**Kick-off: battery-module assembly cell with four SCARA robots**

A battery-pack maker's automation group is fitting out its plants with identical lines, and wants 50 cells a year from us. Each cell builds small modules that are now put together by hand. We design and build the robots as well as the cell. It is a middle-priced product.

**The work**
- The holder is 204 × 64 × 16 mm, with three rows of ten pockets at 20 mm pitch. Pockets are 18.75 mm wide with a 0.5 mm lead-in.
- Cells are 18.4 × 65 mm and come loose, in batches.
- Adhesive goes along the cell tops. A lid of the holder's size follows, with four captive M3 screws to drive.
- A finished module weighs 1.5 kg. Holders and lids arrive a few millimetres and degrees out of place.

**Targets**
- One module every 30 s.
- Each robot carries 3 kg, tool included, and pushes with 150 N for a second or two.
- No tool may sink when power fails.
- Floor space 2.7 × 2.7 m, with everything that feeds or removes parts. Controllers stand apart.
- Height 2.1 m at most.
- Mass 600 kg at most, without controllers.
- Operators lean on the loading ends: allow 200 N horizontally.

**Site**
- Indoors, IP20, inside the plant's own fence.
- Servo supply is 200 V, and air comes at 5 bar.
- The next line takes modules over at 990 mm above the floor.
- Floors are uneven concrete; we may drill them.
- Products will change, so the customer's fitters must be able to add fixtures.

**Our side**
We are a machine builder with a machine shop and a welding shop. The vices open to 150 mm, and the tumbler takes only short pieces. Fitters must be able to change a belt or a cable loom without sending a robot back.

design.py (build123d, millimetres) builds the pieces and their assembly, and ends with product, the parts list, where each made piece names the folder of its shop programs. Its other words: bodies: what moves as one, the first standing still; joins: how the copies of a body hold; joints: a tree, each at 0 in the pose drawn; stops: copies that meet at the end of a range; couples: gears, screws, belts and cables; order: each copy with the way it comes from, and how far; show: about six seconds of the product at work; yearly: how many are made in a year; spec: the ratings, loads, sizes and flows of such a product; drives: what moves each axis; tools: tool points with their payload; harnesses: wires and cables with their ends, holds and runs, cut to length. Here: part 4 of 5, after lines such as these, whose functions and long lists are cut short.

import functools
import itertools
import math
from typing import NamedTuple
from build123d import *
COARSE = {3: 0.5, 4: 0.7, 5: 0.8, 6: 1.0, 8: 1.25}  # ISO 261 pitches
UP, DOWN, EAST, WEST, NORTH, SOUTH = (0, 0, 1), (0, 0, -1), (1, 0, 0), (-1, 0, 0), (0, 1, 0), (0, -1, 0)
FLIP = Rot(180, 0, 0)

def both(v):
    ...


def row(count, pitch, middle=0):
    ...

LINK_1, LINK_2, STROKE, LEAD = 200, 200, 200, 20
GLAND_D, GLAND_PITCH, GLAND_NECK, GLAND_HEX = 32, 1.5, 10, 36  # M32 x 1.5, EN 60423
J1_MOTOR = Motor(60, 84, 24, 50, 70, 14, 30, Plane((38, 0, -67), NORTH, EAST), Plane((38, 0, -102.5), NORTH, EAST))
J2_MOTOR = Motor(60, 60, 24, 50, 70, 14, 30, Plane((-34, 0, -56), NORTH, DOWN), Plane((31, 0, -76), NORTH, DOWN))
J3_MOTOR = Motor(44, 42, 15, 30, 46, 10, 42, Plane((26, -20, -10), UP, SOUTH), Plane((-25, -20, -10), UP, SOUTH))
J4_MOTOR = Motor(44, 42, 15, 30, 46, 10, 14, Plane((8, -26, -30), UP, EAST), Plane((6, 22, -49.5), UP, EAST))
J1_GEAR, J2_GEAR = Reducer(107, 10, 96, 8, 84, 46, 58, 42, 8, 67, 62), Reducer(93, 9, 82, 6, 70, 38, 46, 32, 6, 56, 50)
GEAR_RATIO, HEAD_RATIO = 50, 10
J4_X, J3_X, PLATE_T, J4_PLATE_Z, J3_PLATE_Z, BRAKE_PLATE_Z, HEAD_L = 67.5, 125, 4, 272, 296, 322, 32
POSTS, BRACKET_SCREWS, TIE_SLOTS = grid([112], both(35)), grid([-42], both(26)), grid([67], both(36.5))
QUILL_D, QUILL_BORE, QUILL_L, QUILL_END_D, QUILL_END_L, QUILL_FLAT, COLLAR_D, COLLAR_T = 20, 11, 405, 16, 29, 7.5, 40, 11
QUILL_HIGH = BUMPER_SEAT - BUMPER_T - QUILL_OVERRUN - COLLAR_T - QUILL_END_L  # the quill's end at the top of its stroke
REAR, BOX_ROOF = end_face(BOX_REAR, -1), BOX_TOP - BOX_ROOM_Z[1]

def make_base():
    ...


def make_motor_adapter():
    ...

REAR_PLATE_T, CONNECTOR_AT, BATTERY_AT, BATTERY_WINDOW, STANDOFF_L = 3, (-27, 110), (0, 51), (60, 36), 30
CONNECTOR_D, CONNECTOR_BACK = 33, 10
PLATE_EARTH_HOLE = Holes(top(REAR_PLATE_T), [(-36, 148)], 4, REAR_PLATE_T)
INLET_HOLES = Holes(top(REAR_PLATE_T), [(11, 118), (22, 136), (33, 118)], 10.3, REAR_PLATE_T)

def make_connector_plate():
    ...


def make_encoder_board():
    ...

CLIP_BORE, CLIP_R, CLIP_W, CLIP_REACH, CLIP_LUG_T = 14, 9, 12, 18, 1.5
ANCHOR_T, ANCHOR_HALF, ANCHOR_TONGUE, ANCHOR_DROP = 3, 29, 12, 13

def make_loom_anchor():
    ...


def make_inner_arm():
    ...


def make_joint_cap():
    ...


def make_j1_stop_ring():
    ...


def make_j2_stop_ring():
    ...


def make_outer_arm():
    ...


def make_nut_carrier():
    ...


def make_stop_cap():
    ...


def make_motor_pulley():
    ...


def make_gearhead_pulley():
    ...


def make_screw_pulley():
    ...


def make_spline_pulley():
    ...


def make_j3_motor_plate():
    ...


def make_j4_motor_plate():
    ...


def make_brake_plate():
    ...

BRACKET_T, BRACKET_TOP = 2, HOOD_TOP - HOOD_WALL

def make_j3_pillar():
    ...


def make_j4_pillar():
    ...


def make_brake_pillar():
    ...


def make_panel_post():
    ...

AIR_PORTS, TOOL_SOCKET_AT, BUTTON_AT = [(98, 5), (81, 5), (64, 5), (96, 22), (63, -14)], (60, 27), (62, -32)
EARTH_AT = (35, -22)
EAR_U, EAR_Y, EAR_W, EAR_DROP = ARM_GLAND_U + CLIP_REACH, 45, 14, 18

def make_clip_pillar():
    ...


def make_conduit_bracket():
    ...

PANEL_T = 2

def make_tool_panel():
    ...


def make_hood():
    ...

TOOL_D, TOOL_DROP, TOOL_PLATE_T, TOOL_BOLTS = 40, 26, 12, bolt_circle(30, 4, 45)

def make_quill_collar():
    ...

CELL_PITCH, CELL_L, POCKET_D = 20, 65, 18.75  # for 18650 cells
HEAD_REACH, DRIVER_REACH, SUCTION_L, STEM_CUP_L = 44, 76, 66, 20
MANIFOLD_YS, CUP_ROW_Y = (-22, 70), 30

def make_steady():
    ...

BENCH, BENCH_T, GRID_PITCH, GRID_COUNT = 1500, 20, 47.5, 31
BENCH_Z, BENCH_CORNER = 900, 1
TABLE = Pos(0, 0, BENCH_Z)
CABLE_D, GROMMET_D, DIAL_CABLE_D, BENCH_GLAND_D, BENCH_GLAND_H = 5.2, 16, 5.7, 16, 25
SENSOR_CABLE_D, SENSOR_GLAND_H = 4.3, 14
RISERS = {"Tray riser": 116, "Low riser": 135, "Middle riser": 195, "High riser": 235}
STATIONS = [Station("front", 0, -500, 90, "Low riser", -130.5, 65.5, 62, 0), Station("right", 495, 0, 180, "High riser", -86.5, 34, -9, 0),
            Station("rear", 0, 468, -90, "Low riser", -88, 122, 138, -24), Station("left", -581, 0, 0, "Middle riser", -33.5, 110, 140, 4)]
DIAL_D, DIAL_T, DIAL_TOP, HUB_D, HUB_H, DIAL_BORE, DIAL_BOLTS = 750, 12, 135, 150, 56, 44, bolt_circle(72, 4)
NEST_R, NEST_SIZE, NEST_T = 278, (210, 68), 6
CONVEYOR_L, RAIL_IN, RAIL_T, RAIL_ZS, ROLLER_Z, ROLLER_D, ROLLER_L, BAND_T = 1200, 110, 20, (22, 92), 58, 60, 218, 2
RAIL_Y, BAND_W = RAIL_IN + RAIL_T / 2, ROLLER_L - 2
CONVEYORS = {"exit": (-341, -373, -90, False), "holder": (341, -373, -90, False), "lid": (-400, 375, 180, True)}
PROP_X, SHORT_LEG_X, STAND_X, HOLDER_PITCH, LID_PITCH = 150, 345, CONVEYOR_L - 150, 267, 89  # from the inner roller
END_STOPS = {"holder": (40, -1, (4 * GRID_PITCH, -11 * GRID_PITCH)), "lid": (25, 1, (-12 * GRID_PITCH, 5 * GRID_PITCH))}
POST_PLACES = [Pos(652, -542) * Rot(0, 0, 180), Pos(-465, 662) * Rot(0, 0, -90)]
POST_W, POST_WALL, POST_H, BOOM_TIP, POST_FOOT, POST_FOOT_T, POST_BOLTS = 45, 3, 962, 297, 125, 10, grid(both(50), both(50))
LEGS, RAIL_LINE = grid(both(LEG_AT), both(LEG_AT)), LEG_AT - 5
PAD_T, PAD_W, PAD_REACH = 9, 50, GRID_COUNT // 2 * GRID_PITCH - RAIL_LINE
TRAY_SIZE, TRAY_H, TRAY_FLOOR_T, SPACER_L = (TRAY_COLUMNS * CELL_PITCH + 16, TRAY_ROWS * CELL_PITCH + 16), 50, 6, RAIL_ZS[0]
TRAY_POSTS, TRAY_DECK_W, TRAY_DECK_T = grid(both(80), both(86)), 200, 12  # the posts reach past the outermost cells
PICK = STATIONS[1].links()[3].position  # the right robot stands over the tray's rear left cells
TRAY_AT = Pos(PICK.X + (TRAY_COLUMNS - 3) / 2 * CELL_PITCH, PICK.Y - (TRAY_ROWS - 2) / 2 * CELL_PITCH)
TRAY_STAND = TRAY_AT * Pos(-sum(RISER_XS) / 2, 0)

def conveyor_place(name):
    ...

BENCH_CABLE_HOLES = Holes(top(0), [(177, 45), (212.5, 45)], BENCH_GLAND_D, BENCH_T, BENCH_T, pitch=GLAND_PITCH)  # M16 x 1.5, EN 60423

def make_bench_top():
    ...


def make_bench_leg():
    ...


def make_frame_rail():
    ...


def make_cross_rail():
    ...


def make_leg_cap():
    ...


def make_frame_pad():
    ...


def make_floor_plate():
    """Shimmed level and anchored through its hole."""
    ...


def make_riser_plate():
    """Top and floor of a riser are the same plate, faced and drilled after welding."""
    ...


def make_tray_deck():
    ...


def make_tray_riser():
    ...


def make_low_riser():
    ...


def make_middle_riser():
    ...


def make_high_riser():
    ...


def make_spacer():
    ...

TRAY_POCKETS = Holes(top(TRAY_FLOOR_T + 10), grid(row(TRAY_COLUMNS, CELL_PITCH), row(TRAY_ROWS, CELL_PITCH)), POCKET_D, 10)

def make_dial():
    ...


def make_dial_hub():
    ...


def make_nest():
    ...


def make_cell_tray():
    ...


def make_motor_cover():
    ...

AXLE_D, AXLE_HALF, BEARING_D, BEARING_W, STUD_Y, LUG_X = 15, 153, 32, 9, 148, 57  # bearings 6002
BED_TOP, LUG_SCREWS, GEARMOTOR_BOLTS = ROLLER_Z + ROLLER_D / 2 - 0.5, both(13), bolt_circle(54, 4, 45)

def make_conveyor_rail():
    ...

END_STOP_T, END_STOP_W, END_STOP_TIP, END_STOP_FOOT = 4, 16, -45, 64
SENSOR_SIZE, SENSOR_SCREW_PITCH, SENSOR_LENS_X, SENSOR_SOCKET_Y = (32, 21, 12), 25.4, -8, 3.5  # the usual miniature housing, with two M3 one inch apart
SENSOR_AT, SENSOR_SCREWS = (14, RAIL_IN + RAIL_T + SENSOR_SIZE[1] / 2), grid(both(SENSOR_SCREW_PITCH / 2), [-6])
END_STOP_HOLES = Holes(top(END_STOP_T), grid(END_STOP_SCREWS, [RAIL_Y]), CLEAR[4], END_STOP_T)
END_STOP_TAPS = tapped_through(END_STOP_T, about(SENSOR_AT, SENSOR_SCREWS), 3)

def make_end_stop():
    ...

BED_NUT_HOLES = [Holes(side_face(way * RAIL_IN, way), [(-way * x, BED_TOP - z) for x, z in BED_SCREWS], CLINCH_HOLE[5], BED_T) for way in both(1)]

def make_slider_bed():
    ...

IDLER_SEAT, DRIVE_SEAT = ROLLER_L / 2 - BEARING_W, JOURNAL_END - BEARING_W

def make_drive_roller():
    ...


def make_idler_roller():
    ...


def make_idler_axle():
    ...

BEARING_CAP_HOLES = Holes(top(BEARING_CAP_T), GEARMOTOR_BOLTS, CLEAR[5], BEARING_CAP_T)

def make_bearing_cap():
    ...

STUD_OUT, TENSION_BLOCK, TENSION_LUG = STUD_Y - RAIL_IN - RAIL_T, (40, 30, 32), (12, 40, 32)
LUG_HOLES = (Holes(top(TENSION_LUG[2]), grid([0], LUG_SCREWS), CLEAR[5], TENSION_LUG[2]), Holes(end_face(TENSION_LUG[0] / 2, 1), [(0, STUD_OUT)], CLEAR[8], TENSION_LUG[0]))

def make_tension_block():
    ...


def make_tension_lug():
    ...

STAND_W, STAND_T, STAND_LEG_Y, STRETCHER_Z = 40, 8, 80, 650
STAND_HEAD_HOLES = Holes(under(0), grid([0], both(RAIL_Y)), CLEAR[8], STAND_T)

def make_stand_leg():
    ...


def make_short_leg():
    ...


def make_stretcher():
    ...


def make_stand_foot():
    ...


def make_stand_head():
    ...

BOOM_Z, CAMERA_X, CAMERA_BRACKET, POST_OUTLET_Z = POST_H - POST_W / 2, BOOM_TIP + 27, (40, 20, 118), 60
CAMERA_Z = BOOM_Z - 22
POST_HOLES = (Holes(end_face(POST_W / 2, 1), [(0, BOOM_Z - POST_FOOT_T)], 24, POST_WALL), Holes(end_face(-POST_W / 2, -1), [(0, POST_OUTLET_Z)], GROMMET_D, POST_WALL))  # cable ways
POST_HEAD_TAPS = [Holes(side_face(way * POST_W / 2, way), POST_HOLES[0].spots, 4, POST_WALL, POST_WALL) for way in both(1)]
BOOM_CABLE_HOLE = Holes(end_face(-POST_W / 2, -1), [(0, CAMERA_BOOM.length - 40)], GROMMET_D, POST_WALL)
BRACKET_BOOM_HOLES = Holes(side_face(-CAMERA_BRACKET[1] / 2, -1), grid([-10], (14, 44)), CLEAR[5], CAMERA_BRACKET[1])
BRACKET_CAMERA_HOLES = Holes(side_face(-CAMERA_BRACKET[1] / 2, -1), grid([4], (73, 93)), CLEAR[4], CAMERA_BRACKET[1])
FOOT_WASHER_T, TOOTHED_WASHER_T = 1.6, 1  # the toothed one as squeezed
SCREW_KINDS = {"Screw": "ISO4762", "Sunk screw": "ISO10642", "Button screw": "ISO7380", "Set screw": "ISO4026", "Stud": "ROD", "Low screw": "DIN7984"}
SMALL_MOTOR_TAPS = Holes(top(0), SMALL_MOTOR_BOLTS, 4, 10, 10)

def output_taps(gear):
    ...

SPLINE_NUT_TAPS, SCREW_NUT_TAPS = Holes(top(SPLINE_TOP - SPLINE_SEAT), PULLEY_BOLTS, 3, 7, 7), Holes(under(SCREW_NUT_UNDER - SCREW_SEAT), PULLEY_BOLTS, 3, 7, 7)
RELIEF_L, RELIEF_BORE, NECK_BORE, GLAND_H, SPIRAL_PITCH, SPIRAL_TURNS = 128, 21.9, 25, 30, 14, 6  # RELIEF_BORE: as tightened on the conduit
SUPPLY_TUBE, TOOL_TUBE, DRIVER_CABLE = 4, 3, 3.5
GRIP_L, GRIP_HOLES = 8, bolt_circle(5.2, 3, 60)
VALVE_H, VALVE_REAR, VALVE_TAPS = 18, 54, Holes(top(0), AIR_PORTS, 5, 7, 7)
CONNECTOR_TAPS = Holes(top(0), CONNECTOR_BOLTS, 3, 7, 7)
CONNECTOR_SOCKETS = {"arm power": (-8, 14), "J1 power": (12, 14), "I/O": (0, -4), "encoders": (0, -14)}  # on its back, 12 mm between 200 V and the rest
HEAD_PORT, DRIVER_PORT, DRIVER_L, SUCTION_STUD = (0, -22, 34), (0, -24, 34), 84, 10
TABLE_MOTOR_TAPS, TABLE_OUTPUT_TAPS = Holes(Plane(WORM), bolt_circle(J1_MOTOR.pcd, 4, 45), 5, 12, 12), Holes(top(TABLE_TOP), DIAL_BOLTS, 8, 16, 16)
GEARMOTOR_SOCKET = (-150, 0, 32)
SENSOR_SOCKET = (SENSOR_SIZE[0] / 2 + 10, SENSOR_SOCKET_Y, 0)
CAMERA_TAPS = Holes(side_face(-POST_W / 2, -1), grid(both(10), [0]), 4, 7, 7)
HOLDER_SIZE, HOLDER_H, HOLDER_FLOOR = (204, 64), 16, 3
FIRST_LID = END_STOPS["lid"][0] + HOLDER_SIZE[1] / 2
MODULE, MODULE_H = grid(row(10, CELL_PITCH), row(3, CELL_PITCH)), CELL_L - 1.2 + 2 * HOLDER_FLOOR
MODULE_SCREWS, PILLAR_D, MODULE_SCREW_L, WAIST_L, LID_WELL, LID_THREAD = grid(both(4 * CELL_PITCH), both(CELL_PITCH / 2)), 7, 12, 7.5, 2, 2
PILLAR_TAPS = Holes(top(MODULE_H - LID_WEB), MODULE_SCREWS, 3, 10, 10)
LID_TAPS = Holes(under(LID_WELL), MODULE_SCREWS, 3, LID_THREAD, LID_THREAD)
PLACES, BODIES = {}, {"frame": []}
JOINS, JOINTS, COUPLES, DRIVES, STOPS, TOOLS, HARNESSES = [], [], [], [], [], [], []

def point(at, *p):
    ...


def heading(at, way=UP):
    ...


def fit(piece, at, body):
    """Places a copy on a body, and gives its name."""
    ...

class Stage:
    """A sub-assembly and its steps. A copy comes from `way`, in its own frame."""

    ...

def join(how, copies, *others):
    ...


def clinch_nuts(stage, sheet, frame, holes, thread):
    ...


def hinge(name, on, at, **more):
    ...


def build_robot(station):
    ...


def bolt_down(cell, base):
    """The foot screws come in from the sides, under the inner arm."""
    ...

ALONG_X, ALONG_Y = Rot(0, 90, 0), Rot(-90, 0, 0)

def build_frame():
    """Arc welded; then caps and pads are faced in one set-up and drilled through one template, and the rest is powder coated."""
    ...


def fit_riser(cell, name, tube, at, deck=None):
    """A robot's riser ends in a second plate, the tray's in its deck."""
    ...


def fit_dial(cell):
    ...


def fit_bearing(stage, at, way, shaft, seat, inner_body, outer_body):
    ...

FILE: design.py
def fit_conveyor(cell, name):
    site = TABLE * conveyor_place(name)
    floor, stand = site * Pos(0, 0, -BENCH_Z), Stage(f"{name} stand", "frame")
    foot = stand.put("Stand foot", floor * Pos(STAND_X, 0))
    legs = stand.each("Stand leg", [floor * Pos(STAND_X, y, STAND_T) for y in both(STAND_LEG_Y)])
    head_at = site * Pos(STAND_X, 0, RAIL_ZS[0] - STAND_T)
    join("weld", legs, foot, stand.put("Stand head", head_at))
    stretchers = stand.each("Stretcher", [floor * Pos(SHORT_LEG_X + STAND_W / 2, y, STRETCHER_Z) * ALONG_X for y in both(STAND_LEG_Y)], DOWN)
    short = stand.each("Short leg", [floor * Pos(SHORT_LEG_X, y, STAND_T) for y in both(STAND_LEG_Y)], WEST)
    for stretcher, *ends in zip(stretchers, legs, short):
        join("weld", stretcher, *ends)
    join("weld", short, stand.put("Stand foot", floor * Pos(SHORT_LEG_X, 0), DOWN))
    cell.take(stand, heading(site, EAST))
    cell.each("Spacer", [site * Pos(PROP_X, y) for y in both(RAIL_Y)])

    at = site * Pos(CONVEYOR_L, 0) * Rot(0, 0, 180) if CONVEYORS[name][3] else site
    drive, idler, across = f"{name} belt", f"{name} idler", Rot(90, 0, 0)
    drive_at, idler_at = at * Pos(CONVEYOR_L, 0, ROLLER_Z) * across, at * Pos(0, 0, ROLLER_Z) * across
    line, bed_at = Stage(f"{name} conveyor", "frame"), at * Pos(0, 0, BED_TOP) * FLIP
    bed = line.put("Slider bed", bed_at)
    for holes in BED_NUT_HOLES:
        clinch_nuts(line, bed, bed_at, holes, 5)
    rails = [line.put("Conveyor rail", at * across * Pos(0, 0, -RAIL_IN - RAIL_T), DOWN)]
    roller = line.put("Drive roller", drive_at, body=drive)
    rails.append(line.put("Conveyor rail", at * across * Pos(0, 0, RAIL_IN), travel=80))
    for holes in BED_NUT_HOLES:
        line.screws("Button screw M5x25", bed_at, holes, RAIL_T)
    for turn, rail in zip((FLIP, Pos()), rails):
        fit_bearing(line, drive_at * turn * Pos(0, 0, DRIVE_SEAT), UP, roller, rail, drive, "frame")
    cap_at, flange = (drive_at * turn * Pos(0, 0, RAIL_IN + RAIL_T) for turn in (FLIP, Pos()))
    line.put("Bearing cap", cap_at)
    line.screws("Button screw M5x12", cap_at, BEARING_CAP_HOLES)
    motor = line.unit([("Gearmotor", flange, "frame"), ("Gearmotor output", flange, drive)])
    line.each("Screw M5x25", [flange * Pos(*spot, 10) for spot in GEARMOTOR_BOLTS], travel=80)
    free = Stage(f"{name} idler roller", "frame")
    drum = free.put("Idler roller", idler_at, body=idler)
    axle = free.put("Idler axle", idler_at, travel=280)
    for turn in (FLIP, Pos()):
        fit_bearing(free, idler_at * turn * Pos(0, 0, IDLER_SEAT), UP, axle, drum, "frame", idler)
    line.take(free, heading(at, WEST))
    belt = line.belt("Conveyor belt", idler_at * Pos(0, 0, -BAND_W / 2))
    for turn in (FLIP, Pos()):
        side = idler_at * turn * Pos(0, 0, RAIL_IN + RAIL_T)
        stud = side * Pos(0, 0, STUD_OUT) * ALONG_X
        line.put("Tension block", side * Pos(0, 0, 1))
        line.put("Stud M8x120", stud * Pos(0, 0, AXLE_D / 2 + 119.95), travel=20)
        line.put("Nut M8", stud * Pos(0, 0, LUG_X - TENSION_LUG[0] / 2 - 6.8), travel=100)
        line.put("Tension lug", side * Pos(LUG_X, 0), EAST, 100)
        line.screws("Screw M5x40", side * Pos(LUG_X, 0), LUG_HOLES[0])
        line.put("Nut M8", stud * Pos(0, 0, LUG_X + TENSION_LUG[0] / 2), travel=100)
    cell.take(line, travel=200)
    cell.each("Screw M8x55", [site * Pos(PROP_X, y, -BENCH_T) * FLIP for y in both(RAIL_Y)])
    cell.screws("Screw M8x25", head_at, STAND_HEAD_HOLES)
    hinge(drive, "frame", drive_at)
    hinge(idler, "frame", idler_at)
    COUPLES.append({"follows": idler, "drive": drive, "between": [drum, roller], "belt": belt})
    DRIVES.append({"joint": drive, "by": motor, "rated": 3.5, "peak": 5, "speed": 380})
    wire_conveyor(name, motor[0], flange)
    return belt, site * Pos(0, 0, ROLLER_Z + ROLLER_D / 2 + BAND_T)


def fit_end_stop(cell, name):
    x, side, hole = END_STOPS[name]
    at, turn = TABLE * conveyor_place(name) * Pos(x, 0, RAIL_ZS[1] + END_STOP_T), Rot(90 - 90 * side, 0, 0)
    cell.put("End stop", at * Pos(0, 0, -END_STOP_T / 2) * turn * Pos(0, 0, -END_STOP_T / 2), (0, 0, side), 20)
    cell.each("Button screw M4x10", [at * Pos(u, side * v) for u, v in END_STOP_HOLES.spots], travel=12)
    sensor_at = at * Pos(SENSOR_AT[0], side * SENSOR_AT[1], SENSOR_SIZE[2] / 2) * turn
    sensor = cell.put("Part sensor", sensor_at, (0, 0, side), 20)
    cell.each("Screw M3x16", [at * Pos(u, side * v, SENSOR_SIZE[2]) for u, v in END_STOP_TAPS.spots], travel=18)
    wire_sensor(cell, name, sensor, sensor_at, hole)


def fit_camera(cell, number, at):
    mast = Stage(f"camera post {number}", "frame")
    foot = mast.put("Post foot", at)
    post = mast.put("Camera post", at * Pos(0, 0, POST_FOOT_T))
    join("weld", post, foot, mast.put("Camera boom", at * Pos(POST_W / 2, 0, BOOM_Z) * ALONG_X))
    cell.take(mast)
    cell.each("Button screw M8x25", [at * Pos(*spot, POST_FOOT_T) for spot in POST_BOLTS])
    for holes in POST_HEAD_TAPS:
        cell.screws("Screw M4x6", at * Pos(0, 0, POST_FOOT_T), holes)
    bracket = at * Pos(BOOM_TIP - 56, -(POST_W + CAMERA_BRACKET[1]) / 2, BOOM_Z - 18) * ALONG_X
    cell.put("Camera bracket", bracket, SOUTH)
    cell.screws("Button screw M5x30", bracket, BRACKET_BOOM_HOLES)
    for seat in BRACKET_BOOM_HOLES.seats(-CAMERA_BRACKET[1] - POST_WALL):  # the nuts go in at the boom's open end
        cell.steps.append({"put": [fit("Nut M5", bracket * seat * FLIP, "frame")], "path": [heading(at, (0, 10, 0)), heading(at, (50, 0, 0))]})
    camera = cell.put("Camera", at * Pos(CAMERA_X, 0, CAMERA_Z), NORTH)
    cell.screws("Screw M4x25", bracket, BRACKET_CAMERA_HOLES)
    wire_camera(cell, number, camera, at)


def lay_work(cell, on, at, cells=0, lid=False, body="frame"):
    """A holder with its first so many cells, and perhaps its lid."""
    holder = cell.put("Holder", at, travel=20, body=body)
    join("rests", holder, on)
    if cells:
        filled = cell.each("Cell", [at * Pos(*spot, HOLDER_FLOOR) for spot in MODULE[:cells]], body=body)
        join("rests", filled, holder)
    if lid:
        cell.put("Lid", lid_at := at * Pos(0, 0, MODULE_H) * FLIP, DOWN, body=body)
        cell.each("Module screw", [lid_at * seat for seat in LID_TAPS.seats()], travel=15, body=body)


def build_cell():
    cell = build_frame()
    cell.put("Bench top", TABLE)
    cell.each("Button screw M8x30", [TABLE * Pos(spot) for spot in LEGS])
    cell.each("Screw M8x25", [pad * Pos(PAD_REACH, 0) * FLIP for pad in PLACES["Frame pad"]], travel=30)
    seats = [fit_riser(cell, station.name, station.riser, TABLE * station.ground()) for station in STATIONS]
    fit_riser(cell, "tray", "Tray riser", TABLE * TRAY_STAND, TABLE * TRAY_AT)
    nests = fit_dial(cell)
    belts = {name: fit_conveyor(cell, name) for name in CONVEYORS}
    for name in END_STOPS:
        fit_end_stop(cell, name)
    tray_at = TABLE * TRAY_AT * Pos(0, 0, RISERS["Tray riser"] + SPACER_L)
    posts = cell.each("Spacer", [tray_at * Pos(*spot, -SPACER_L) for spot in TRAY_POSTS])
    cell.each("Button screw M8x30", [tray_at * Pos(spot) for spot in TRAY_POSTS])
    tray = cell.put("Cell tray", tray_at)
    join("rests", tray, *posts)

    left = [spot for spot in TRAY_POCKETS.spots if spot[0] >= -CELL_PITCH or spot[1] > 3 * CELL_PITCH]
    join("rests", cell.each("Cell", [tray_at * Pos(*spot, TRAY_FLOOR_T) for spot in left]), tray)
    for (nest, at), cells, lid in zip(nests[1:], (24, 30, 30), (False, False, True)):
        lay_work(cell, nest, at, cells, lid, "dial")
    lay_work(cell, belts["exit"][0], belts["exit"][1] * Pos(473, 0), 30, True)
    under_cup = (belts["holder"][1].inverse() * STATIONS[0].links()[3]).position
    for k in range(4):
        lay_work(cell, belts["holder"][0], belts["holder"][1] * Pos(under_cup.X - CUP_ROW_Y + HOLDER_PITCH * k, 0 if k else under_cup.Y))
    for k in range(10):
        join("rests", cell.put("Lid with screws", belts["lid"][1] * Pos(FIRST_LID + LID_PITCH * k, 0, HOLDER_H) * Rot(0, 0, 90) * FLIP, DOWN), belts["lid"][0])

    for number, (station, seat) in enumerate(zip(STATIONS, seats), 1):
        cell.take(build_robot(station), travel=300)
        bolt_down(cell, seat)
        wire_robot(number, station)
    for number, at in enumerate(POST_PLACES, 1):
        fit_camera(cell, number, TABLE * at)
    return cell.steps

# The controllers stand in a cabinet of their own, which is left out. Each feeds its robot through the base's connector:
#   200 V, three phases from the four-axis amplifier: J1 2.6 A, J2 1.6 A, J3 and J4 1.1 A (three times as much for a second), one power plug a motor;
#   5 V 0.4 A from the servo card: four encoders, by way of the encoder board, which adds the 3.6 V of the battery. Their cables are twisted and screened;
#     each screen (FG) has a pin of its own in every plug, and is earthed through a standoff of the board and at the controller;
#   24 V 1.5 A from the brake and I/O outputs: the J3 brake (0.25 A), the two valves, the tool socket (0.9 A for the screwdriver); release button and vacuum switch go to inputs.
# The cell runs inside a fence, also left out: its door switches and stop buttons open the amplifiers' contactors in two channels, and the brake falls in.
# The dial's amplifier (200 V 2.6 A), the belt drivers (24 V 2.5 A) and the cameras' switch (48 V on the data cable) are in the same cabinet.
# So is the PLC: it gives the two part sensors 24 V 0.03 A and has an input for each, by an M8 cable through the bench. A feeding belt runs only while its sensor sees no part
#   and the robot's tool is clear, and 0.05 s longer, which lays the part square against the end stop.
# There each amplifier has a 10 A breaker and limits its motors' current; 5 V and the sensors are fused at 1 A, a robot's 24 V at 2 A, a belt at 5 A. Air comes at 5 bar to inlet 1.
PHASES = (("U", "red"), ("V", "white"), ("W", "black"), ("PE", "green-yellow"))
ENCODER_CORES = (("+5V", "red", 0.1), ("GND", "black", 0.1), ("VBAT", "brown", 0.01), ("RD+", "white", 0.01), ("RD-", "blue", 0.01), ("FG", "grey", 0))
MOTOR_AMPS, EARTH_WIRE = {"J1": 2.6, "J2": 1.6, "J3": 1.1, "J4": 1.1}, "AWG20 PTFE green-yellow"
CORE_COLOURS = ("white", "brown", "green", "yellow", "grey", "pink")  # DIN 47100
SIGNALS = {"brake": {"BK+": 0.25, "BK-": 0.25}, "button": {"REL+": 0.01, "REL": 0.01},  # far end, and each net's amps
           "valves": {"RO1": 0.04, "RO2": 0.04, "0V": 0.1, "+24V": 0.02, "RI5": 0.01}, "tool": {"+24V": 0.9, "0V": 0.9, **{f"RI{k}": 0.01 for k in (1, 2, 3, 4)}}}
CONDUIT_L, CONDUIT_RISE, TUBE_L = 640, 65, 380
BREAKOUT = 10  # from the arm's clip to where the loom fans out
GLAND_SEAL, BASE_GRIP, ARM_GRIP = 10, 30, 35  # beyond the grips the rubber protectors bend with the conduit, though they are drawn straight
BRANCHES = {"base clip": {"box": 24}, "box": {"signals": 66, "arm power": 85, "I/O": 85},  # free lengths
            "signals": {"J2 board": 47, "J3 board": 43, "J4 board": 47}, "arm clip": {"hood": BREAKOUT},
            "hood": {"port 1": 61, "port 2": 61, "port 3": 61, "earth": 65, "J2 power": 65, "J2 feedback": 49, "J4 power": 65, "J4 feedback": 62, "tool": 80, "near side": 50},
            "near side": {"near tie": 90, "post tie": 80, "valves": 75, "button": 50}, "near tie": {"J3 power": 37}, "far tie": {"J3 feedback": 41}, "post tie": {"brake": 26}}
INLET_LOOPS = ((145, (-66, -14, 104)), (120, (-64, -18, 122)), (95, (-76, -20, 108)))  # each tube turns back to the connector plate: its length, and where its bight lies
SENSOR_LEADS = {"holder": 155, "lid": 185}  # free lengths from plug to gland
UNBRAIDED = ("port", "earth", "board", "feedback")  # a tube, wire or cable that runs alone; outside the conduit all else is in braid, which also pads the cores in the clips
VACUUM_PORT, VALVE_PORT = 0, 3  # of the five on the panel
TOOL_SUPPLY = {"front": VACUUM_PORT, "right": VACUUM_PORT, "rear": VALVE_PORT, "left": VACUUM_PORT}  # every cup hangs on its robot's ejector; only the dispenser takes 5 bar


def end(copy, by, at, **more):
    """A harness end at a frame whose z is the way out and whose x the row of pins."""
    return {"on": copy, "by": by, "at": point(at, 0, 0, 0), "out": heading(at), "row": heading(at, EAST), **more}


def mouth(frame, at, out, pins=EAST):
    return frame * Plane(at, pins, out).location


def stop_at(frame, at, along, **more):
    return {"at": point(frame, *at), "along": heading(frame, tuple(Vector(along).normalized())), **more}


def braided(*via):
    return {"via": list(via), "cover": "braid"}


def motor_ends(axis, number, motor):
    at = PLACES[f"{axis} motor"][number - 1]
    return {f"{axis} power": end(f"{axis} motor-{number}", "Micro-Fit 2x2", at * motor.power.location, keyed="by the length of its lead"),
            f"{axis} feedback": end(f"{axis} {motor.feedback_on()}-{number}", "JST GH 6", at * motor.feedback.location, keyed="by the length of its lead")}


def connector_end(number, socket, by):
    return end(f"Robot connector-{number}", by, mouth(PLACES["Robot connector"][number - 1], (*CONNECTOR_SOCKETS[socket], -CONNECTOR_BACK), DOWN))


def board_end(number, ref):
    return {"board": f"Encoder board-{number}", "ref": ref, "keyed": "by a numbered sleeve"}


def phases(axis, gauge):
    return [(net if net == "PE" else axis + net, colour, MOTOR_AMPS[axis] * (net != "PE"), gauge) for net, colour in PHASES]


def from_plug(plug, leads):
    """Single cores (net, colour, amps, AWG) to each far end, which take a plug's pins in turn."""
    pins = itertools.count(1)
    return [[net, f"{plug}.{next(pins)}", f"{to}.{pin}", f"AWG{gauge} PTFE 600 V {colour}", amps] for to, cores in leads.items() for pin, (net, colour, amps, gauge) in enumerate(cores, 1)]


def encoder_cable(axis):
    return {"kind": "6x0.08 screened twisted pair robot cable", "d": 4.3,
            "cores": [[axis * net.startswith("RD") + net, str(pin), str(pin), colour, amps] for pin, (net, colour, amps) in enumerate(ENCODER_CORES, 1)]}


def wire_base(number, station):
    """The leads to the connector plate let it come 80 mm off the base while it is plugged."""
    base, gland, board = station.links()[0], f"Strain relief-{2 * number}", f"Encoder board-{number}"
    plate, motor = base * REAR.location, motor_ends("J1", number, J1_MOTOR)
    HARNESSES.append({"name": f"{station.name} J1 power", "after": gland,
                      "ends": {"connector": connector_end(number, "J1 power", "Micro-Fit 2x3"), "J1 power": motor["J1 power"],
                               "earth": end(f"Earth stud-{2 * number}", "ring M4", mouth(plate, (*PLATE_EARTH_HOLE.spots[0], 0), EAST, DOWN))},
                      "runs": [braided("connector", 150, point(base, -90, -10, 100), point(base, -65, -28, 90), "J1 power"), ["connector", 75, "earth"]],
                      "wires": [*from_plug("connector", {"J1 power": phases("J1", 22)}), ["PE", "connector.5", "earth.1", EARTH_WIRE]]})
    one_cable(f"{station.name} J1 feedback", gland, board_end(number, "J1"), motor["J1 feedback"], [150, *(point(base, *p) for p in ((-58, -28, 66), (-70, -24, 86), (-84, -16, 72), (-70, -5, 57)))], **encoder_cable("J1"))
    pairs = [{"kind": "3x0.08 screened twisted pair robot cable", "d": 3.5, "from": "connector", "to": "board",
              "cores": [[net, str(pin), str(pin), colour, amps] for net, pin, colour, amps in ((axis + "RD+", 2 * k + 1, "white", 0.01), (axis + "RD-", 2 * k + 2, "blue", 0.01), ("FG", 11 + k, "grey", 0))]}
             for k, axis in enumerate(MOTOR_AMPS)]
    HARNESSES.append({"name": f"{station.name} encoder link", "after": board, "ends": {"connector": connector_end(number, "encoders", "JST PHD 2x7"), "board": board_end(number, "J5")},
                      "runs": [braided("connector", 75, "board")], "cables": pairs,
                      "wires": [["+5V", "connector.9", "board.9", "AWG24 red", 0.4], ["GND", "connector.10", "board.10", "AWG24 black", 0.4]]})
    HARNESSES.append({"name": f"{station.name} battery lead", "after": board, "runs": [["case", 95, "board"]],
                      "ends": {"case": end(f"Battery case-{number}", "lead", mouth(plate, (22, BATTERY_AT[1], REAR_PLATE_T - 14), DOWN), pitch=2), "board": board_end(number, "J6")},
                      "wires": [["BAT", "case.1", "board.1", "AWG26 red", 0.01], ["GND", "case.2", "board.2", "AWG26 black", 0.01]]})


def wire_robot(number, station):
    """The loom through the conduit is made and tested on the bench; but for its earth lug, every lead ends in a plug."""
    base, _, arm, _ = station.links()
    plate, lower, upper = base * REAR.location, *(f"Strain relief-{2 * number - k}" for k in (0, 1))
    arm_gland, base_gland = PLACES["Strain relief"][2 * number - 2:2 * number]
    body, ceiling, panel = f"{station.name} J2", BRACKET_TOP - BRACKET_T, BRACKET_TOP + PANEL_T
    ends = {"arm power": connector_end(number, "arm power", "Micro-Fit 2x7"), "I/O": connector_end(number, "I/O", "JST PHD 2x8"),
            "brake": end(f"J3 brake-{number}", "JST XH 2", mouth(arm, (J3_X, -28, BRAKE_PLATE_Z + PLATE_T + 15), SOUTH)),
            "valves": end(f"Valve block-{number}", "JST PH 5", mouth(arm, (85, -21, ceiling - 11), SOUTH)),
            "button": end(f"Brake button-{number}", "JST PH 2", mouth(arm, (*BUTTON_AT, panel - 16), DOWN)),
            "tool": end(f"Tool socket-{number}", "JST PH 6", mouth(arm, (*TOOL_SOCKET_AT, panel - 12), DOWN)),
            "earth": end(f"Earth stud-{2 * number - 1}", "ring M4", mouth(arm, (*EARTH_AT, ceiling), NORTH, DOWN))}
    ends |= {f"port {k}": end(f"Valve block-{number}", "fitting", mouth(arm, (VALVE_REAR, y, ceiling - 13), WEST, NORTH)) for k, y in enumerate(row(3, 8), 1)}
    ends |= {f"inlet {k}": end(f"Air inlet-{3 * number - 3 + k}", "fitting", plate * seat * FLIP) for k, seat in enumerate(INLET_HOLES.seats(-12), 1)}
    cables = [{"kind": "blue PU hose 4x2.5", "d": SUPPLY_TUBE, "from": f"inlet {k}", "to": f"port {k}"} for k in (1, 2, 3)]
    for axis, motor in (("J2", J2_MOTOR), ("J3", J3_MOTOR), ("J4", J4_MOTOR)):
        ends |= motor_ends(axis, number, motor) | {f"{axis} board": board_end(number, axis)}
        cables.append({"from": f"{axis} board", "to": f"{axis} feedback", **encoder_cable(axis)})
    wires = [*from_plug("arm power", {f"{axis} power": phases(axis, 24) for axis in ("J2", "J3", "J4")}), ["PE", "arm power.13", "earth.1", EARTH_WIRE],
             *from_plug("I/O", {to: [(net, colour, amps, 26 if amps >= 0.1 else 28) for (net, amps), colour in zip(nets.items(), CORE_COLOURS)] for to, nets in SIGNALS.items()})]
    clips = {name: stop_at(PLACES["Loom clip"][k - 1], (CLIP_REACH, 0, CLIP_R), NORTH, by=f"Loom clip-{k}") for k, name in enumerate(("arm clip", "base clip"), 2 * number - 1)}
    holds = {"base gland": stop_at(base_gland, (0, 0, BASE_GRIP), UP, by=lower), "arm gland": stop_at(arm_gland, (0, 0, ARM_GRIP), DOWN, by=upper),
             "base seal": stop_at(base_gland, (0, 0, GLAND_SEAL), UP, by=lower), "arm seal": stop_at(arm_gland, (0, 0, GLAND_SEAL), DOWN, by=upper), **clips,
             "box": stop_at(base, (-96, 0, 131), (1, 0, -1.2)), "signals": stop_at(base, (-62, 10, 80), DOWN),
             "hood": stop_at(arm_gland, (0, 0, -EAR_DROP - BREAKOUT), DOWN, body=body), "near side": stop_at(arm, (36, -33, 352), EAST, body=body),
             **{name: stop_at(arm, (x, y + math.copysign(4.4, y), J4_PLATE_Z + PLATE_T + 2), EAST, tie=f"J4 motor plate-{number}") for name, (x, y) in zip(("near tie", "far tie"), TIE_SLOTS)},
             "post tie": stop_at(arm, (POSTS[0][0], POSTS[0][1] - 5.2, 347), (1, 0, -0.3), tie=f"Panel post-{2 * number - 1}")}
    tips = [Vector(point(gland, 0, 0, RELIEF_L)) for gland in (base_gland, arm_gland)]
    arch = [[round(v, 1) for v in (*tuple(tips[0] + (tips[1] - tips[0]) * share)[:2], tips[1].Z + rise)] for share, rise in ((0.1, 0), (0.6, CONDUIT_RISE))]
    runs = [braided("base clip", BOX_ROOF + ANCHOR_DROP + GLAND_SEAL, "base seal"), braided("arm seal", EAR_DROP + GLAND_SEAL, "arm clip"), ["hood", 130, point(arm, 24, 34, 335), "far tie"],
            *(["box", length, point(base, *bight), f"inlet {k}"] for k, (length, bight) in enumerate(INLET_LOOPS, 1)),
            {"via": ["base seal", BASE_GRIP - GLAND_SEAL, "base gland", CONDUIT_L, *arch, "arm gland", ARM_GRIP - GLAND_SEAL, "arm seal"], "cover": "conduit 16"},
            *([start, length, to] if any(word in to for word in UNBRAIDED) else braided(start, length, to) for start, branch in BRANCHES.items() for to, length in branch.items())]
    HARNESSES.append({"name": f"{station.name} robot", "after": clips["base clip"]["by"], "ends": ends, "holds": holds, "runs": runs, "wires": wires, "cables": cables})
    wire_base(number, station)
    pipe_tool(number, station)


def one_cable(name, after, first, second, via, holds=(), **cable):
    HARNESSES.append({"name": name, "after": after, "ends": {"a": first, "b": second}, "holds": dict(holds), "runs": [["a", *via, "b"]], "cables": [{"from": "a", "to": "b", **cable}]})


def pipe_tool(number, station):
    """A clear tube, and the screwdriver's cable, loop from the panel into the quill's bush. They are held only at its lower end, so the roll (192 degrees at most in this cell) twists their whole length."""
    _, _, arm, quill = station.links()
    fitting, plate = len(AIR_PORTS) * (number - 1) + TOOL_SUPPLY[station.name], quill * Pos(0, 0, -TOOL_DROP)
    step = f"Hood-{number}" if station.name == "right" else f"@{station.name} tool"  # the cell gripper is plugged before it goes on

    def down(spot, z):
        return [TUBE_L + QUILL_L - z, point(arm, 150, 0, 575 + station.quill / 2), *(point(quill, *spot, height) for height in (QUILL_L, QUILL_L / 2, 40))]

    def gripped(hole, below, *via):
        """The way through one hole of the grip, with so much length below it, and that hold."""
        hold = stop_at(quill, (*GRIP_HOLES[hole], GRIP_L / 2), DOWN, by=f"Tube grip-{len(PLACES['Tube grip'])}")
        return [*down(GRIP_HOLES[hole], GRIP_L / 2), "grip", below, *(point(plate, *p) for p in via)], {"grip": hold}

    if station.name == "front":
        tool, port, way = "Tool fitting-1", PLACES["Tool fitting"][0] * Pos(0, 0, 14), gripped(0, 150, (22, 0, 11), (40, 22, 26), (14, 46, 42))
    elif station.name == "right":
        tool, port, way = "Slim fitting-1", quill * Pos(0, 0, 14), [down((0, 0), 14)]
    elif station.name == "rear":
        tool, port, way = "Process head-1", mouth(plate * Pos(HEAD_REACH, 0), HEAD_PORT, SOUTH), gripped(0, 116, (20, -3, 10), (32, -30, 14))
    else:
        tool, port, way = "Suction head-1", PLACES["Suction head"][0] * Pos(0, 0, SUCTION_STUD), gripped(1, 33)
        cores = [[net, str(pin), str(pin), colour, amps] for pin, (net, colour, amps) in enumerate((("+24V", "brown", 0.9), ("0V", "blue", 0.9), ("RI1", "black", 0.01)), 1)]
        one_cable("screwdriver cable", step, end(f"Tool socket-{number}", "M12 8", PLACES["Tool socket"][number - 1] * Pos(0, 0, 11)),
                  end("Screwdriver-1", "JST PH 3", mouth(plate * Pos(DRIVER_REACH, 0), DRIVER_PORT, SOUTH)), *gripped(2, 134, (22, -2, 11), (50, -40, 25)), kind="3x0.14 torsion robot cable", d=DRIVER_CABLE, cores=cores)
    one_cable(f"{station.name} quill tube", step, end(f"Air fitting-{fitting + 1}", "fitting", PLACES["Air fitting"][fitting] * Pos(0, 0, 14)), end(tool, "fitting", port), *way,
              kind="clear PU hose 3x2", d=TOOL_TUBE)


def loose_end(frame, at, out):
    """Where a cable leaves for the cabinet; out points back along it."""
    return {"by": "open", "at": point(frame, *at), "out": heading(frame, out)}


def fit_grommet(cell, host, at):
    join("press", copy := cell.put("Grommet", at, travel=15), host)
    return stop_at(at, (0, 0, -1), DOWN, by=copy)


def wire_dial(cell):
    """Each cable is anchored by a gland that is screwed into the bench from below."""
    power = [[net, str(pin), str(pin), colour, MOTOR_AMPS["J1"] * (net != "PE")] for pin, (net, colour) in enumerate(PHASES, 1)]
    kinds = (("4x0.34 screened cable", power), ("6x0.14 screened twisted pair cable", encoder_cable("Dial")["cores"]))
    for (name, plug), seat, (kind, cores), length in zip(motor_ends("Dial", 1, J1_MOTOR).items(), BENCH_CABLE_HOLES.seats(), kinds, (117, 120)):
        gland = cell.put("Bench gland", at := TABLE * seat * Pos(0, 0, -BENCH_T) * FLIP, travel=15)
        one_cable(name, gland, plug, loose_end(at, (0, 0, 75), DOWN), [length, "bench", 60], {"bench": stop_at(at, (0, 0, 15), UP, by=gland)}, kind=kind, d=DIAL_CABLE_D, cores=cores)
    stud_at = TABLE * Pos(6 * GRID_PITCH, GRID_PITCH, -BENCH_T)
    cell.put("Bench earth washer", stud_at * FLIP, travel=20)
    stud = cell.put("Bench earth screw", stud_at * FLIP * Pos(0, 0, TOOTHED_WASHER_T), travel=20)
    HARNESSES.append({"name": "bench earth", "after": stud, "ends": {"a": end(stud, "ring M8", mouth(stud_at, (0, 0, 0), WEST, DOWN)), "b": loose_end(stud_at, (-50, 0, -50), UP)},
                      "runs": [["a", 68, "b"]], "wires": [["PE", "a.1", "b.1", "4 mm2 green-yellow"]]})


def wire_camera(cell, number, camera, at):
    """The cable runs inside boom and post."""
    entry = fit_grommet(cell, f"Camera boom-{number}", PLACES["Camera boom"][-1] * BOOM_CABLE_HOLE.seats()[0])
    outlet = fit_grommet(cell, f"Camera post-{number}", PLACES["Camera post"][-1] * POST_HOLES[1].seats()[0]) | {"along": heading(at, WEST)}
    inside = [point(at, *p) for p in ((BOOM_TIP - 80, 0, BOOM_Z - 8), (POST_W / 2, 0, BOOM_Z), (-8, 0, BOOM_Z - 50), (10, 0, POST_OUTLET_Z + 50))]
    one_cable(f"camera {number}", outlet["by"], end(camera, "M8 4", at * Pos(CAMERA_X, 0, CAMERA_Z + 28)), loose_end(at, (-POST_FOOT / 2, 0, POST_OUTLET_Z + POST_FOOT_T), EAST),
              [115, "entry", 1185, *inside, "outlet", 41], {"entry": entry, "outlet": outlet}, kind="Cat6", d=CABLE_D, amps=0.1)


def wire_conveyor(name, motor, flange):
    one_cable(f"{name} belt motor", motor, end(motor, "lead", mouth(flange, GEARMOTOR_SOCKET, WEST, NORTH)), loose_end(flange, (-380, -120, 45), NORTH), [300],
              kind="2x0.75 cable", d=CABLE_D, cores=[["M+", "1", "1", "brown", 2.5], ["M-", "2", "2", "blue", 2.5]])


def wire_sensor(cell, name, sensor, sensor_at, hole):
    """The cable is threaded up through a gland and a hole of the grid, and then gets a field-wired M8 plug. Pins and colours are those of IEC 60947-5-2."""
    gland = cell.put("Sensor gland", at := TABLE * Pos(*hole, -BENCH_T) * FLIP, travel=15)
    cores = [[net, pin, pin, colour, amps] for net, pin, colour, amps in (("+24V", "1", "brown", 0.03), ("0V", "3", "blue", 0.03), (f"{name.upper()} THERE", "4", "black", 0.01))]
    one_cable(f"{name} sensor", gland, end(sensor, "M8 4", mouth(sensor_at, SENSOR_SOCKET, EAST, NORTH), fitted_in_place=True), loose_end(at, (0, 0, 70), DOWN),
              [SENSOR_LEADS[name], point(at, 0, 0, -BENCH_T - 30), "bench", 60], {"bench": stop_at(at, (0, 0, 10), UP, by=gland)}, kind="3x0.25 cable", d=SENSOR_CABLE_D, cores=cores)


ORDER = build_cell()

# ---------------------------------------------------------------- what each piece is
YELLOW, BLACK, GREY, BRIGHT, ZINC = "#f6cf06 paint", "#1b1b1d paint", "#8d8d90 paint", "aluminium", "zinc steel"
CAST, ALLOY, STEEL, SHEET, TURNING = "aluminium A356", "aluminium 6061-T6", "mild steel S235", "steel DC01", "free-cutting steel 11SMnPb30"
MADE = [(CAST, BLACK, "Base"), (CAST, YELLOW, "Inner arm", "Outer arm"), (ALLOY, YELLOW, "Joint cap"), ("ABS V0", "#f6cf06 plastic", "Hood"), ("ABS", "black plastic", "Tool panel"),
        (SHEET, BLACK, "Connector plate"), (STEEL, BLACK, "Conduit bracket"), ("FR4", "green plastic", "Encoder board"), (STEEL, ZINC, "J3 motor plate", "J4 motor plate", "Brake plate", "Loom anchor"),
        (TURNING, ZINC, "J3 pillar", "J4 pillar", "Brake pillar", "Clip pillar", "Panel post"), ("alloy steel 42CrMo4", "blackened steel", "J1 stop ring", "J2 stop ring"), ("stainless steel 303", "stainless steel", "Quill collar", "Idler axle"),
        (ALLOY, BRIGHT, "Motor adapter", "Nut carrier", "Motor pulley", "Gearhead pulley", "Screw pulley", "Spline pulley", "Tool adapter", "Head plate", "Cell gripper",
         "Spacer", "Dial", "Dial hub", "Nest", "Conveyor rail", "Drive roller", "Idler roller", "Bearing cap", "Tension block", "Tension lug", "Camera bracket"),
        (ALLOY, "#b08d57 anodised", "Gripper plate", "Driver plate"), (ALLOY, "#29292b anodised", "Bench top", "Stop cap"), ("acetal (POM)", "#9a9a9c plastic", "Cell tray", "Steady"), (SHEET, GREY, "Motor cover"), ("galvanised steel DX51D", ZINC, "Slider bed"),
        (STEEL, GREY, "Bench leg", "Frame rail", "Cross rail", "Leg cap", "Frame pad", "Floor plate", "Riser plate", "Tray deck", *RISERS, "Stand leg", "Short leg", "Stretcher", "Stand foot", "Stand head", "Camera post", "Camera boom", "Post foot"),
        (STEEL, "blackened steel", "End stop")]
PIECES = {name: {"folder": name.lower().replace(" ", "_"), "material": material, "finish": finish} for material, finish, *names in MADE for name in names}


def buy(what, *parts):
    """A bought unit and its parts: name, grams, finish and threads."""
    for name, grams, finish, *threads in parts:
        PIECES[name] = {"bought": what, "grams": grams, "finish": finish, **({"threads": threads} if threads else {})}


def thread(male, d, pitch, z0, z1):
    return {"male": male, "d": d, "pitch": pitch, "from": (0, 0, z0), "to": (0, 0, z1)}


MOTOR_BLACK, ENCODER_RED = "#202022 paint", "#b81d1d plastic"
for axis, what, grams in (("J1", "AC servo motor 400 W 200 V 1.27 N m", 950), ("Dial", "AC servo motor 400 W 200 V 1.27 N m", 950), ("J2", "AC servo motor 200 W 200 V 0.64 N m", 620)):
    buy(what + " 6500 rpm, 60 mm flange, with absolute encoder and thermal protector", (f"{axis} motor", grams, MOTOR_BLACK), (f"{axis} rotor", grams // 3, "steel", thread(False, 4, 0.7, 30, 18)), (f"{axis} encoder", 70, ENCODER_RED))
for axis, what in (("J3", "short AC servo motor"), ("J4", f"servo gearmotor with planetary gearbox {HEAD_RATIO}:1, motor")):
    buy(what + " 150 W 200 V 0.27 N m 6000 rpm, with absolute encoder and thermal protector", (f"{axis} motor", 290, MOTOR_BLACK, *SMALL_MOTOR_TAPS.threads()), (f"{axis} rotor", 100, "steel"), (f"{axis} encoder", 35, ENCODER_RED))
buy(PIECES["J4 motor"]["bought"], ("J4 gearhead", 190, "steel", *SMALL_MOTOR_TAPS.threads()), ("J4 planet carrier", 110, "steel"))
for axis, size, gear, grams in (("J1", "25, high-speed type, in grease to 6500 rpm", J1_GEAR, (460, 500, 380, 160)), ("J2", "20, in grease to 6500 rpm", J2_GEAR, (340, 310, 230, 100))):
    buy(f"strain wave reducer unit, size {size}, 50:1, with crossed-roller bearing and lip seal", (f"{axis} circular spline", grams[0], "steel"), (f"{axis} crossed-roller bearing", grams[1], "blackened steel"),
        (f"{axis} flexspline", grams[2], "steel", *output_taps(gear).threads()), (f"{axis} wave generator", grams[3], "steel"))
buy(f"rotary ball screw spline 20 x 20, hollow, {QUILL_L} long, with both nuts in angular-contact bearings and caged balls in the spline nut", ("Quill", 620, "chrome"),
    ("Screw nut", 230, "steel", *SCREW_NUT_TAPS.threads()), ("Screw nut bearing", 180, "steel"), ("Spline nut", 290, "steel", *SPLINE_NUT_TAPS.threads()), ("Spline nut bearing", 160, "steel"))
buy("spring-applied brake 24 V 6 W 0.5 N m", ("J3 brake", 190, "blackened steel"), ("J3 brake disc", 20, "steel"))
buy("toothed belt HTD 290-5M-9", ("J3 belt", 10, "black rubber"))
buy("toothed belt HTD 440-5M-9", ("J4 belt", 15, "black rubber"))
buy("radial shaft seal 14 x 24 x 6, NBR", ("Shaft seal", 4, "black rubber"))
buy("cable gland M32 x 1.5, clamping 18 to 25 mm, with spiral bend protector of rubber", ("Strain relief", 55, "black rubber", thread(True, GLAND_D, GLAND_PITCH, 0, -GLAND_NECK)))
buy("cable gland M16 x 1.5, polyamide, clamping 4.5 to 10 mm, with strain relief to EN 62444", ("Bench gland", 7, "black plastic", thread(True, BENCH_GLAND_D, GLAND_PITCH, 0, -8)))
buy("cable gland M8 x 1.25, nickel-plated brass, clamping 3.5 to 5 mm", ("Sensor gland", 5, "chrome", thread(True, 8, COARSE[8], 0, -6)))
buy("P-clip DIN 3016 for 14 mm, zinc-plated steel with EPDM lining", ("Loom clip", 6, "black plastic"))
buy("push-in cable bush for an 11 mm bore, with a rounded mouth, polyamide", ("Quill bush", 1, "white plastic"))
buy("push-in cable grommet for a 16 mm hole, EPDM rubber", ("Grommet", 2, "black rubber"))
buy("lock nut M32 x 1.5, nickel-plated brass", ("Gland nut", 14, "chrome", thread(False, GLAND_D, GLAND_PITCH, 0, 5)))
buy("self-sealing push-in air fitting, long M5 thread with sealant, 3 mm", ("Air fitting", 6, "brass", thread(True, 5, 0.8, 0, -9)))  # shut while it has no tube
buy("push-in air fitting M5, 3 mm", ("Tool fitting", 5, "chrome", thread(True, 5, 0.8, 0, -3.8)))
buy("push-in bulkhead air fitting M10 x 1, 4 mm", ("Air inlet", 12, "brass", thread(True, 10, 1, 0, -12)))
buy("push-in air fitting M5, 3 mm, round, with a hexagon socket", ("Slim fitting", 3, "chrome", thread(True, 5, 0.8, 0, -3.3)))
buy("polyurethane rubber washer 38 x 22 x 8, 80 Shore A", ("Quill bumper", 7, "black rubber"))
buy("polyurethane rubber buffer 12 x 9 with a stem 8 x 8, 95 Shore A", ("Stop buffer", 2, "black rubber"))
buy("cable gland insert 11 mm, NBR rubber, with holes of 3, 3 and 3.5 mm", ("Tube grip", 1, "black rubber"))
buy("flat-wire snap ring SW 20, a circlip without lugs", ("Snap ring", 1, "blackened steel"))
PIECES["Snap ring"] |= {"material": "spring steel", "flexible": True}
buy("diamond locating pin 6 m6 x 16, hardened and ground", ("Diamond pin", 3, "steel"))
buy("valve block with a 5/2 solenoid valve, a vacuum ejector with solenoid valve and silencer, both 24 V 1 W, a vacuum switch, and two through ports", ("Valve block", 90, "aluminium", *VALVE_TAPS.threads()))
buy("round panel socket M16, 8 poles, for tool signals, with a keyed header behind", ("Tool socket", 20, "chrome", thread(True, 16, 1.5, 0, -10)))
buy("lock nut M16 x 1.5", ("Tool socket nut", 3, "chrome", thread(False, 16, 1.5, 0, 3)))
buy("push button M10, 24 V 1 A, with a keyed header behind", ("Brake button", 6, "white plastic", thread(True, 10, 0.75, 0, -10)))
buy("panel nut M10 x 0.75", ("Brake button nut", 1, "chrome", thread(False, 10, 0.75, 0, 2.5)))
buy("round rear-mounted hybrid connector, 20 poles 400 V 5 A and 30 poles 50 V 2 A in separate inserts, with keyed headers behind", ("Robot connector", 110, "chrome", *CONNECTOR_TAPS.threads()))
buy("panel battery case with spring contacts, snap lid and lithium pack 3.6 V", ("Battery case", 30, "black plastic"), ("Battery lid", 5, "black plastic"), ("Encoder battery", 36, "#5b3f8f plastic"))
buy("hexagon standoff M3 x 30, male and female", ("Standoff", 6, "brass", thread(True, 3, 0.5, 0, -REAR_PLATE_T), thread(False, 3, 0.5, STANDOFF_L, STANDOFF_L - 8)))
buy("suction head with a flat oval cup 24 x 70", ("Suction head", 60, "chrome", thread(True, 8, 1.25, 0, SUCTION_STUD)))
buy("suction cup 15 mm, M5, NBR, with a check valve that shuts while it is uncovered", ("Suction cup", 2, "black rubber", thread(True, 5, 0.8, 0, -4)))
buy("suction cup 16 mm on a stem, M5, NBR", ("Stem cup", 7, "black rubber", thread(True, 5, 0.8, 0, -3.8)))
buy("taper screw plug DIN 906 M10 x 1", ("Grease plug", 4, ZINC, thread(True, 10, 1, 0, -8)))
buy("toothed lock washer DIN 6798 A 4.3", ("Earth washer", 0.2, ZINC))
buy("toothed lock washer DIN 6798 A 8.4", ("Bench earth washer", 1, ZINC))
buy("air-operated dispensing head with cartridge", ("Process head", 220, "#333336 paint", thread(True, 20, 1.5, 0, -12)))
buy("electric screwdriver spindle 24 V 20 W 0.6 N m, push to start, with clutch and done signal", ("Screwdriver", 480, "#1b1b1d paint", thread(True, 20, 1.5, 0, -12)))
buy("roller-cam rotary table reducer 50:1 with crossed-roller bearing", ("Dial gear housing", 12000, GREY, *TABLE_MOTOR_TAPS.threads()), ("Dial gear output", 5000, "steel", *TABLE_OUTPUT_TAPS.threads()), ("Dial roller cam", 900, "steel"))
buy("DC motor 24 V 40 W with worm gearbox, 63 rpm, hollow shaft 14 mm", ("Gearmotor", 1500, GREY), ("Gearmotor output", 200, "steel"))
buy(f"PVC conveyor belt {BAND_W} x 2589 x {BAND_T}, finger-spliced", ("Conveyor belt", 1300, "#333335 rubber"))
buy("machine-vision camera, 29 mm, with 12 mm lens, powered over its cable", ("Camera", 160, "#252527 paint", *CAMERA_TAPS.threads()))
buy("photoelectric sensor, laser class 1, with background suppression, range 10 to 300 mm, 24 V 30 mA, PNP, M8 socket", ("Part sensor", 20, "black plastic"))
buy("moulded holder with 3 x 10 pockets and four pillars with M3 inserts, PC-ABS V0", ("Holder", 65, "#9496b0 plastic", *PILLAR_TAPS.threads()))
buy("moulded lid with 3 x 10 pockets, PC-ABS V0", ("Lid", 55, "#9496b0 plastic", *LID_TAPS.threads()))
buy(f"captive button-head screw M3x{MODULE_SCREW_L} with a waisted shank", ("Module screw", 0.7, "stainless steel", thread(True, 3, 0.5, -WAIST_L, -MODULE_SCREW_L)))
buy("moulded lid with 3 x 10 pockets and four captive screws, PC-ABS V0", ("Lid with screws", 58, "#9496b0 plastic"))
buy("CELL 18650", ("Cell", 46, "#2c8a35 plastic"))
for name in ("Holder", "Lid", "Module screw", "Lid with screws", "Cell"):
    PIECES[name]["prop"] = True
# Socket screws are class 12.9, low and button heads 10.9. All go in with threadlocker, plugs and air fittings with thread sealant.
SCREWS = [name for name in PLACES if name.split(" M")[0] in SCREW_KINDS]
PIECES |= {name: {"bought": SCREW_KINDS[name.split(" M")[0]] + " " + name.split()[-1]} for name in SCREWS}
for d, grams in ((6, 5), (8, 10)):
    buy(f"low-head socket screw DIN 7984 M{d}x16", (f"Low screw M{d}x16", grams, "blackened steel", thread(True, d, COARSE[d], 0, -16)))
PIECES |= {f"O-ring {bore}": {"bought": f"ORING {bore}x1.5", "material": "rubber NBR"} for bore in (18, J1_GEAR.pilot, J2_GEAR.pilot)}
PIECES |= {"Nut M8": {"bought": "ISO4032 M8"}, "Dowel": {"bought": "ISO2338 6x16"}, "Earth stud": {"bought": "STUD M4x10"}, "Bench earth screw": {"bought": "ISO4762 M8x16"},
           "Nut M5": {"bought": "ISO4032 M5"}, "Earth nut": {"bought": "ISO4032 M4"}, "Air inlet nut": {"bought": "ISO4035 M10x1"}, "Clinch nut M3": {"bought": "CLINCH M3"}, "Clinch nut M5": {"bought": "CLINCH M5"},
           "Clinch nut M4": {"bought": "CLINCH M4"}, "Foot washer": {"bought": "ISO7089 M8"},
           "Bearing inner ring": {"bought": "BEARING 6002"}, "Bearing outer ring": {"bought": "BEARING 6002"}}


def go(station, x, y, tool, quill):
    """The joint values that bring a robot's quill over (x, y), with its elbow on the same side."""
    bend = math.degrees(math.acos((math.dist((x, y), (station.x, station.y)) ** 2 - LINK_1 ** 2 - LINK_2 ** 2) / (2 * LINK_1 * LINK_2)))
    swing = (math.degrees(math.atan2(y - station.y, x - station.x)) - bend / 2 - station.heading + 180) % 360 - 180
    j1, j2 = swing - station.j1, bend - station.j2
    return {f"{station.name} J{k}": round(v, 1) for k, v in enumerate((j1, j2, quill - station.quill, tool - station.tool - j1 - j2), 1)}


def pose(seconds, targets, heights=None, **more):
    moves = [go(station, *target, height) for station, target, height in zip(STATIONS, targets, heights or [HIGH] * len(targets))]
    return {"move": {joint: v for move in moves for joint, v in move.items()} | more, "seconds": seconds}


# A feeding belt runs only after its first part has been picked, and by one pitch, until the next lies at the end stop.
HIGH, BELT_TURN = QUILL_HIGH, 360 / (math.pi * (ROLLER_D + BAND_T))  # degrees a millimetre
BELTS_ON, NEXT_LID = {"exit belt": -240, "holder belt": round(HOLDER_PITCH * BELT_TURN)}, {"lid belt": -round(LID_PITCH * BELT_TURN)}
# The quill's height when the front robot's cups are on the floor of the first holder
ON_HOLDER = ROLLER_Z + ROLLER_D / 2 + BAND_T + HOLDER_FLOOR + STEM_CUP_L + TOOL_PLATE_T + TOOL_DROP - RISERS[STATIONS[0].riser]
# The quill's height when the left robot's bit is on a screw, and the quill's place over each screw
ON_SCREW = DIAL_TOP + NEST_T + MODULE_H + TOOL_DROP + DRIVER_L - RISERS[STATIONS[3].riser]
OVER_SCREWS = [(y - NEST_R - DRIVER_REACH, -x, 0) for x, y in MODULE_SCREWS]
# For the front, right, rear and left robot: the quill's place and the way its tool points
AT_NESTS = [(CUP_ROW_Y, -NEST_R, 90), (NEST_R, 80, 0)]

WORKING = [[*AT_NESTS, (30 - 2 * CELL_PITCH * k, 296, -24), over] for k, over in enumerate(OVER_SCREWS)]
FETCHING = [AT_NESTS[0], (PICK.X, PICK.Y, 0), (-130, 296, -24), (CONVEYORS["lid"][0] - FIRST_LID, CONVEYORS["lid"][1], 0)]
PLACING = [(CONVEYORS["exit"][0], -530, 0), *WORKING[0][1:3], (-NEST_R, 0, 0)]
SHOW = [{"move": {"front J3": ON_HOLDER - STATIONS[0].quill}, "seconds": 0.2},  # the first holder is picked
        {"move": {f"{station.name} J3": HIGH - station.quill for station in STATIONS}, "seconds": 0.3},
        pose(0.7, WORKING[0]), pose(0.3, WORKING[0], (67, -8, 138, ON_SCREW)),  # holder and cells are set down, the first screw is driven
        *(pose(0.2, targets, heights) for targets in WORKING[1:] for heights in (None, (HIGH, HIGH, 138, ON_SCREW))), pose(0.2, WORKING[-1]),  # the other three screws
        pose(1.4, FETCHING, dial=90, **BELTS_ON), pose(0.3, FETCHING, (134.5, -8, 138, 15.5)), pose(0.3, FETCHING),  # module, cells and lid are picked
        pose(1, PLACING, **NEXT_LID), pose(0.3, PLACING, (83, -8, 138, 120))]  # the module leaves, the lid goes on


def copies(piece, shape):
    return [at * shape for at in PLACES[piece]]


if __name__ == "__main__":
    assembly = Compound(children=[
        *copies("Bench leg", make_bench_leg()),  # Bench leg
        *copies("Frame rail", make_frame_rail()),  # Frame rail
        *copies("Cross rail", make_cross_rail()),  # Cross rail
        *copies("Leg cap", make_leg_cap()),  # Leg cap
        *copies("Frame pad", make_frame_pad()),  # Frame pad
        *copies("Floor plate", make_floor_plate()),  # Floor plate
        *copies("Bench top", make_bench_top()),  # Bench top
        *copies("Riser plate", make_riser_plate()),  # Riser plate
        *copies("Low riser", make_low_riser()),  # Low riser
        *copies("High riser", make_high_riser()),  # High riser
        *copies("Middle riser", make_middle_riser()),  # Middle riser
        *copies("Tray riser", make_tray_riser()),  # Tray riser
        *copies("Motor cover", make_motor_cover()),  # Motor cover
        *copies("Dial", make_dial()),  # Dial
        *copies("Dial hub", make_dial_hub()),  # Dial hub
        *copies("Nest", make_nest()),  # Nest
        *copies("Stand foot", make_stand_foot()),  # Stand foot
        *copies("Stand leg", make_stand_leg()),  # Stand leg
        *copies("Stand head", make_stand_head()),  # Stand head
        *copies("Stretcher", make_stretcher()),  # Stretcher
        *copies("Short leg", make_short_leg()),  # Short leg
        *copies("Spacer", make_spacer()),  # Spacer
        *copies("Slider bed", make_slider_bed()),  # Slider bed
        *copies("Conveyor rail", make_conveyor_rail()),  # Conveyor rail
        *copies("Drive roller", make_drive_roller()),  # Drive roller
        *copies("Bearing cap", make_bearing_cap()),  # Bearing cap
        *copies("Idler roller", make_idler_roller()),  # Idler roller
        *copies("Idler axle", make_idler_axle()),  # Idler axle
        *copies("Tension block", make_tension_block()),  # Tension block
        *copies("Tension lug", make_tension_lug()),  # Tension lug
        *copies("End stop", make_end_stop()),  # End stop
        *copies("Cell tray", make_cell_tray()),  # Cell tray
        *copies("Base", make_base()),  # Base
        *copies("Motor adapter", make_motor_adapter()),  # Motor adapter
        *copies("J1 stop ring", make_j1_stop_ring()),  # J1 stop ring
        *copies("J2 stop ring", make_j2_stop_ring()),  # J2 stop ring
        *copies("Stop cap", make_stop_cap()),  # Stop cap
        *copies("Gearhead pulley", make_gearhead_pulley()),  # Gearhead pulley
        *copies("Tray deck", make_tray_deck()),  # Tray deck
        *copies("Steady", make_steady()),  # Steady
        *copies("Inner arm", make_inner_arm()),  # Inner arm
        *copies("Joint cap", make_joint_cap()),  # Joint cap
        *copies("Outer arm", make_outer_arm()),  # Outer arm
        *copies("Spline pulley", make_spline_pulley()),  # Spline pulley
        *copies("J4 motor plate", make_j4_motor_plate()),  # J4 motor plate
        *copies("Motor pulley", make_motor_pulley()),  # Motor pulley
        *copies("J4 pillar", make_j4_pillar()),  # J4 pillar
        *copies("J3 motor plate", make_j3_motor_plate()),  # J3 motor plate
        *copies("J3 pillar", make_j3_pillar()),  # J3 pillar
        *copies("Nut carrier", make_nut_carrier()),  # Nut carrier
        *copies("Screw pulley", make_screw_pulley()),  # Screw pulley
        *copies("Brake pillar", make_brake_pillar()),  # Brake pillar
        *copies("Brake plate", make_brake_plate()),  # Brake plate
        *copies("Panel post", make_panel_post()),  # Panel post
        *copies("Conduit bracket", make_conduit_bracket()),  # Conduit bracket
        *copies("Clip pillar", make_clip_pillar()),  # Clip pillar
        *copies("Loom anchor", make_loom_anchor()),  # Loom anchor
        *copies("Tool panel", make_tool_panel()),  # Tool panel
        *copies("Connector plate", make_connector_plate()),  # Connector plate
        *copies("Encoder board", make_encoder_board()),  # Encoder board
        *copies("Quill collar", make_quill_collar()),  # Quill collar
        *copies("Hood", make_hood()),  # Hood
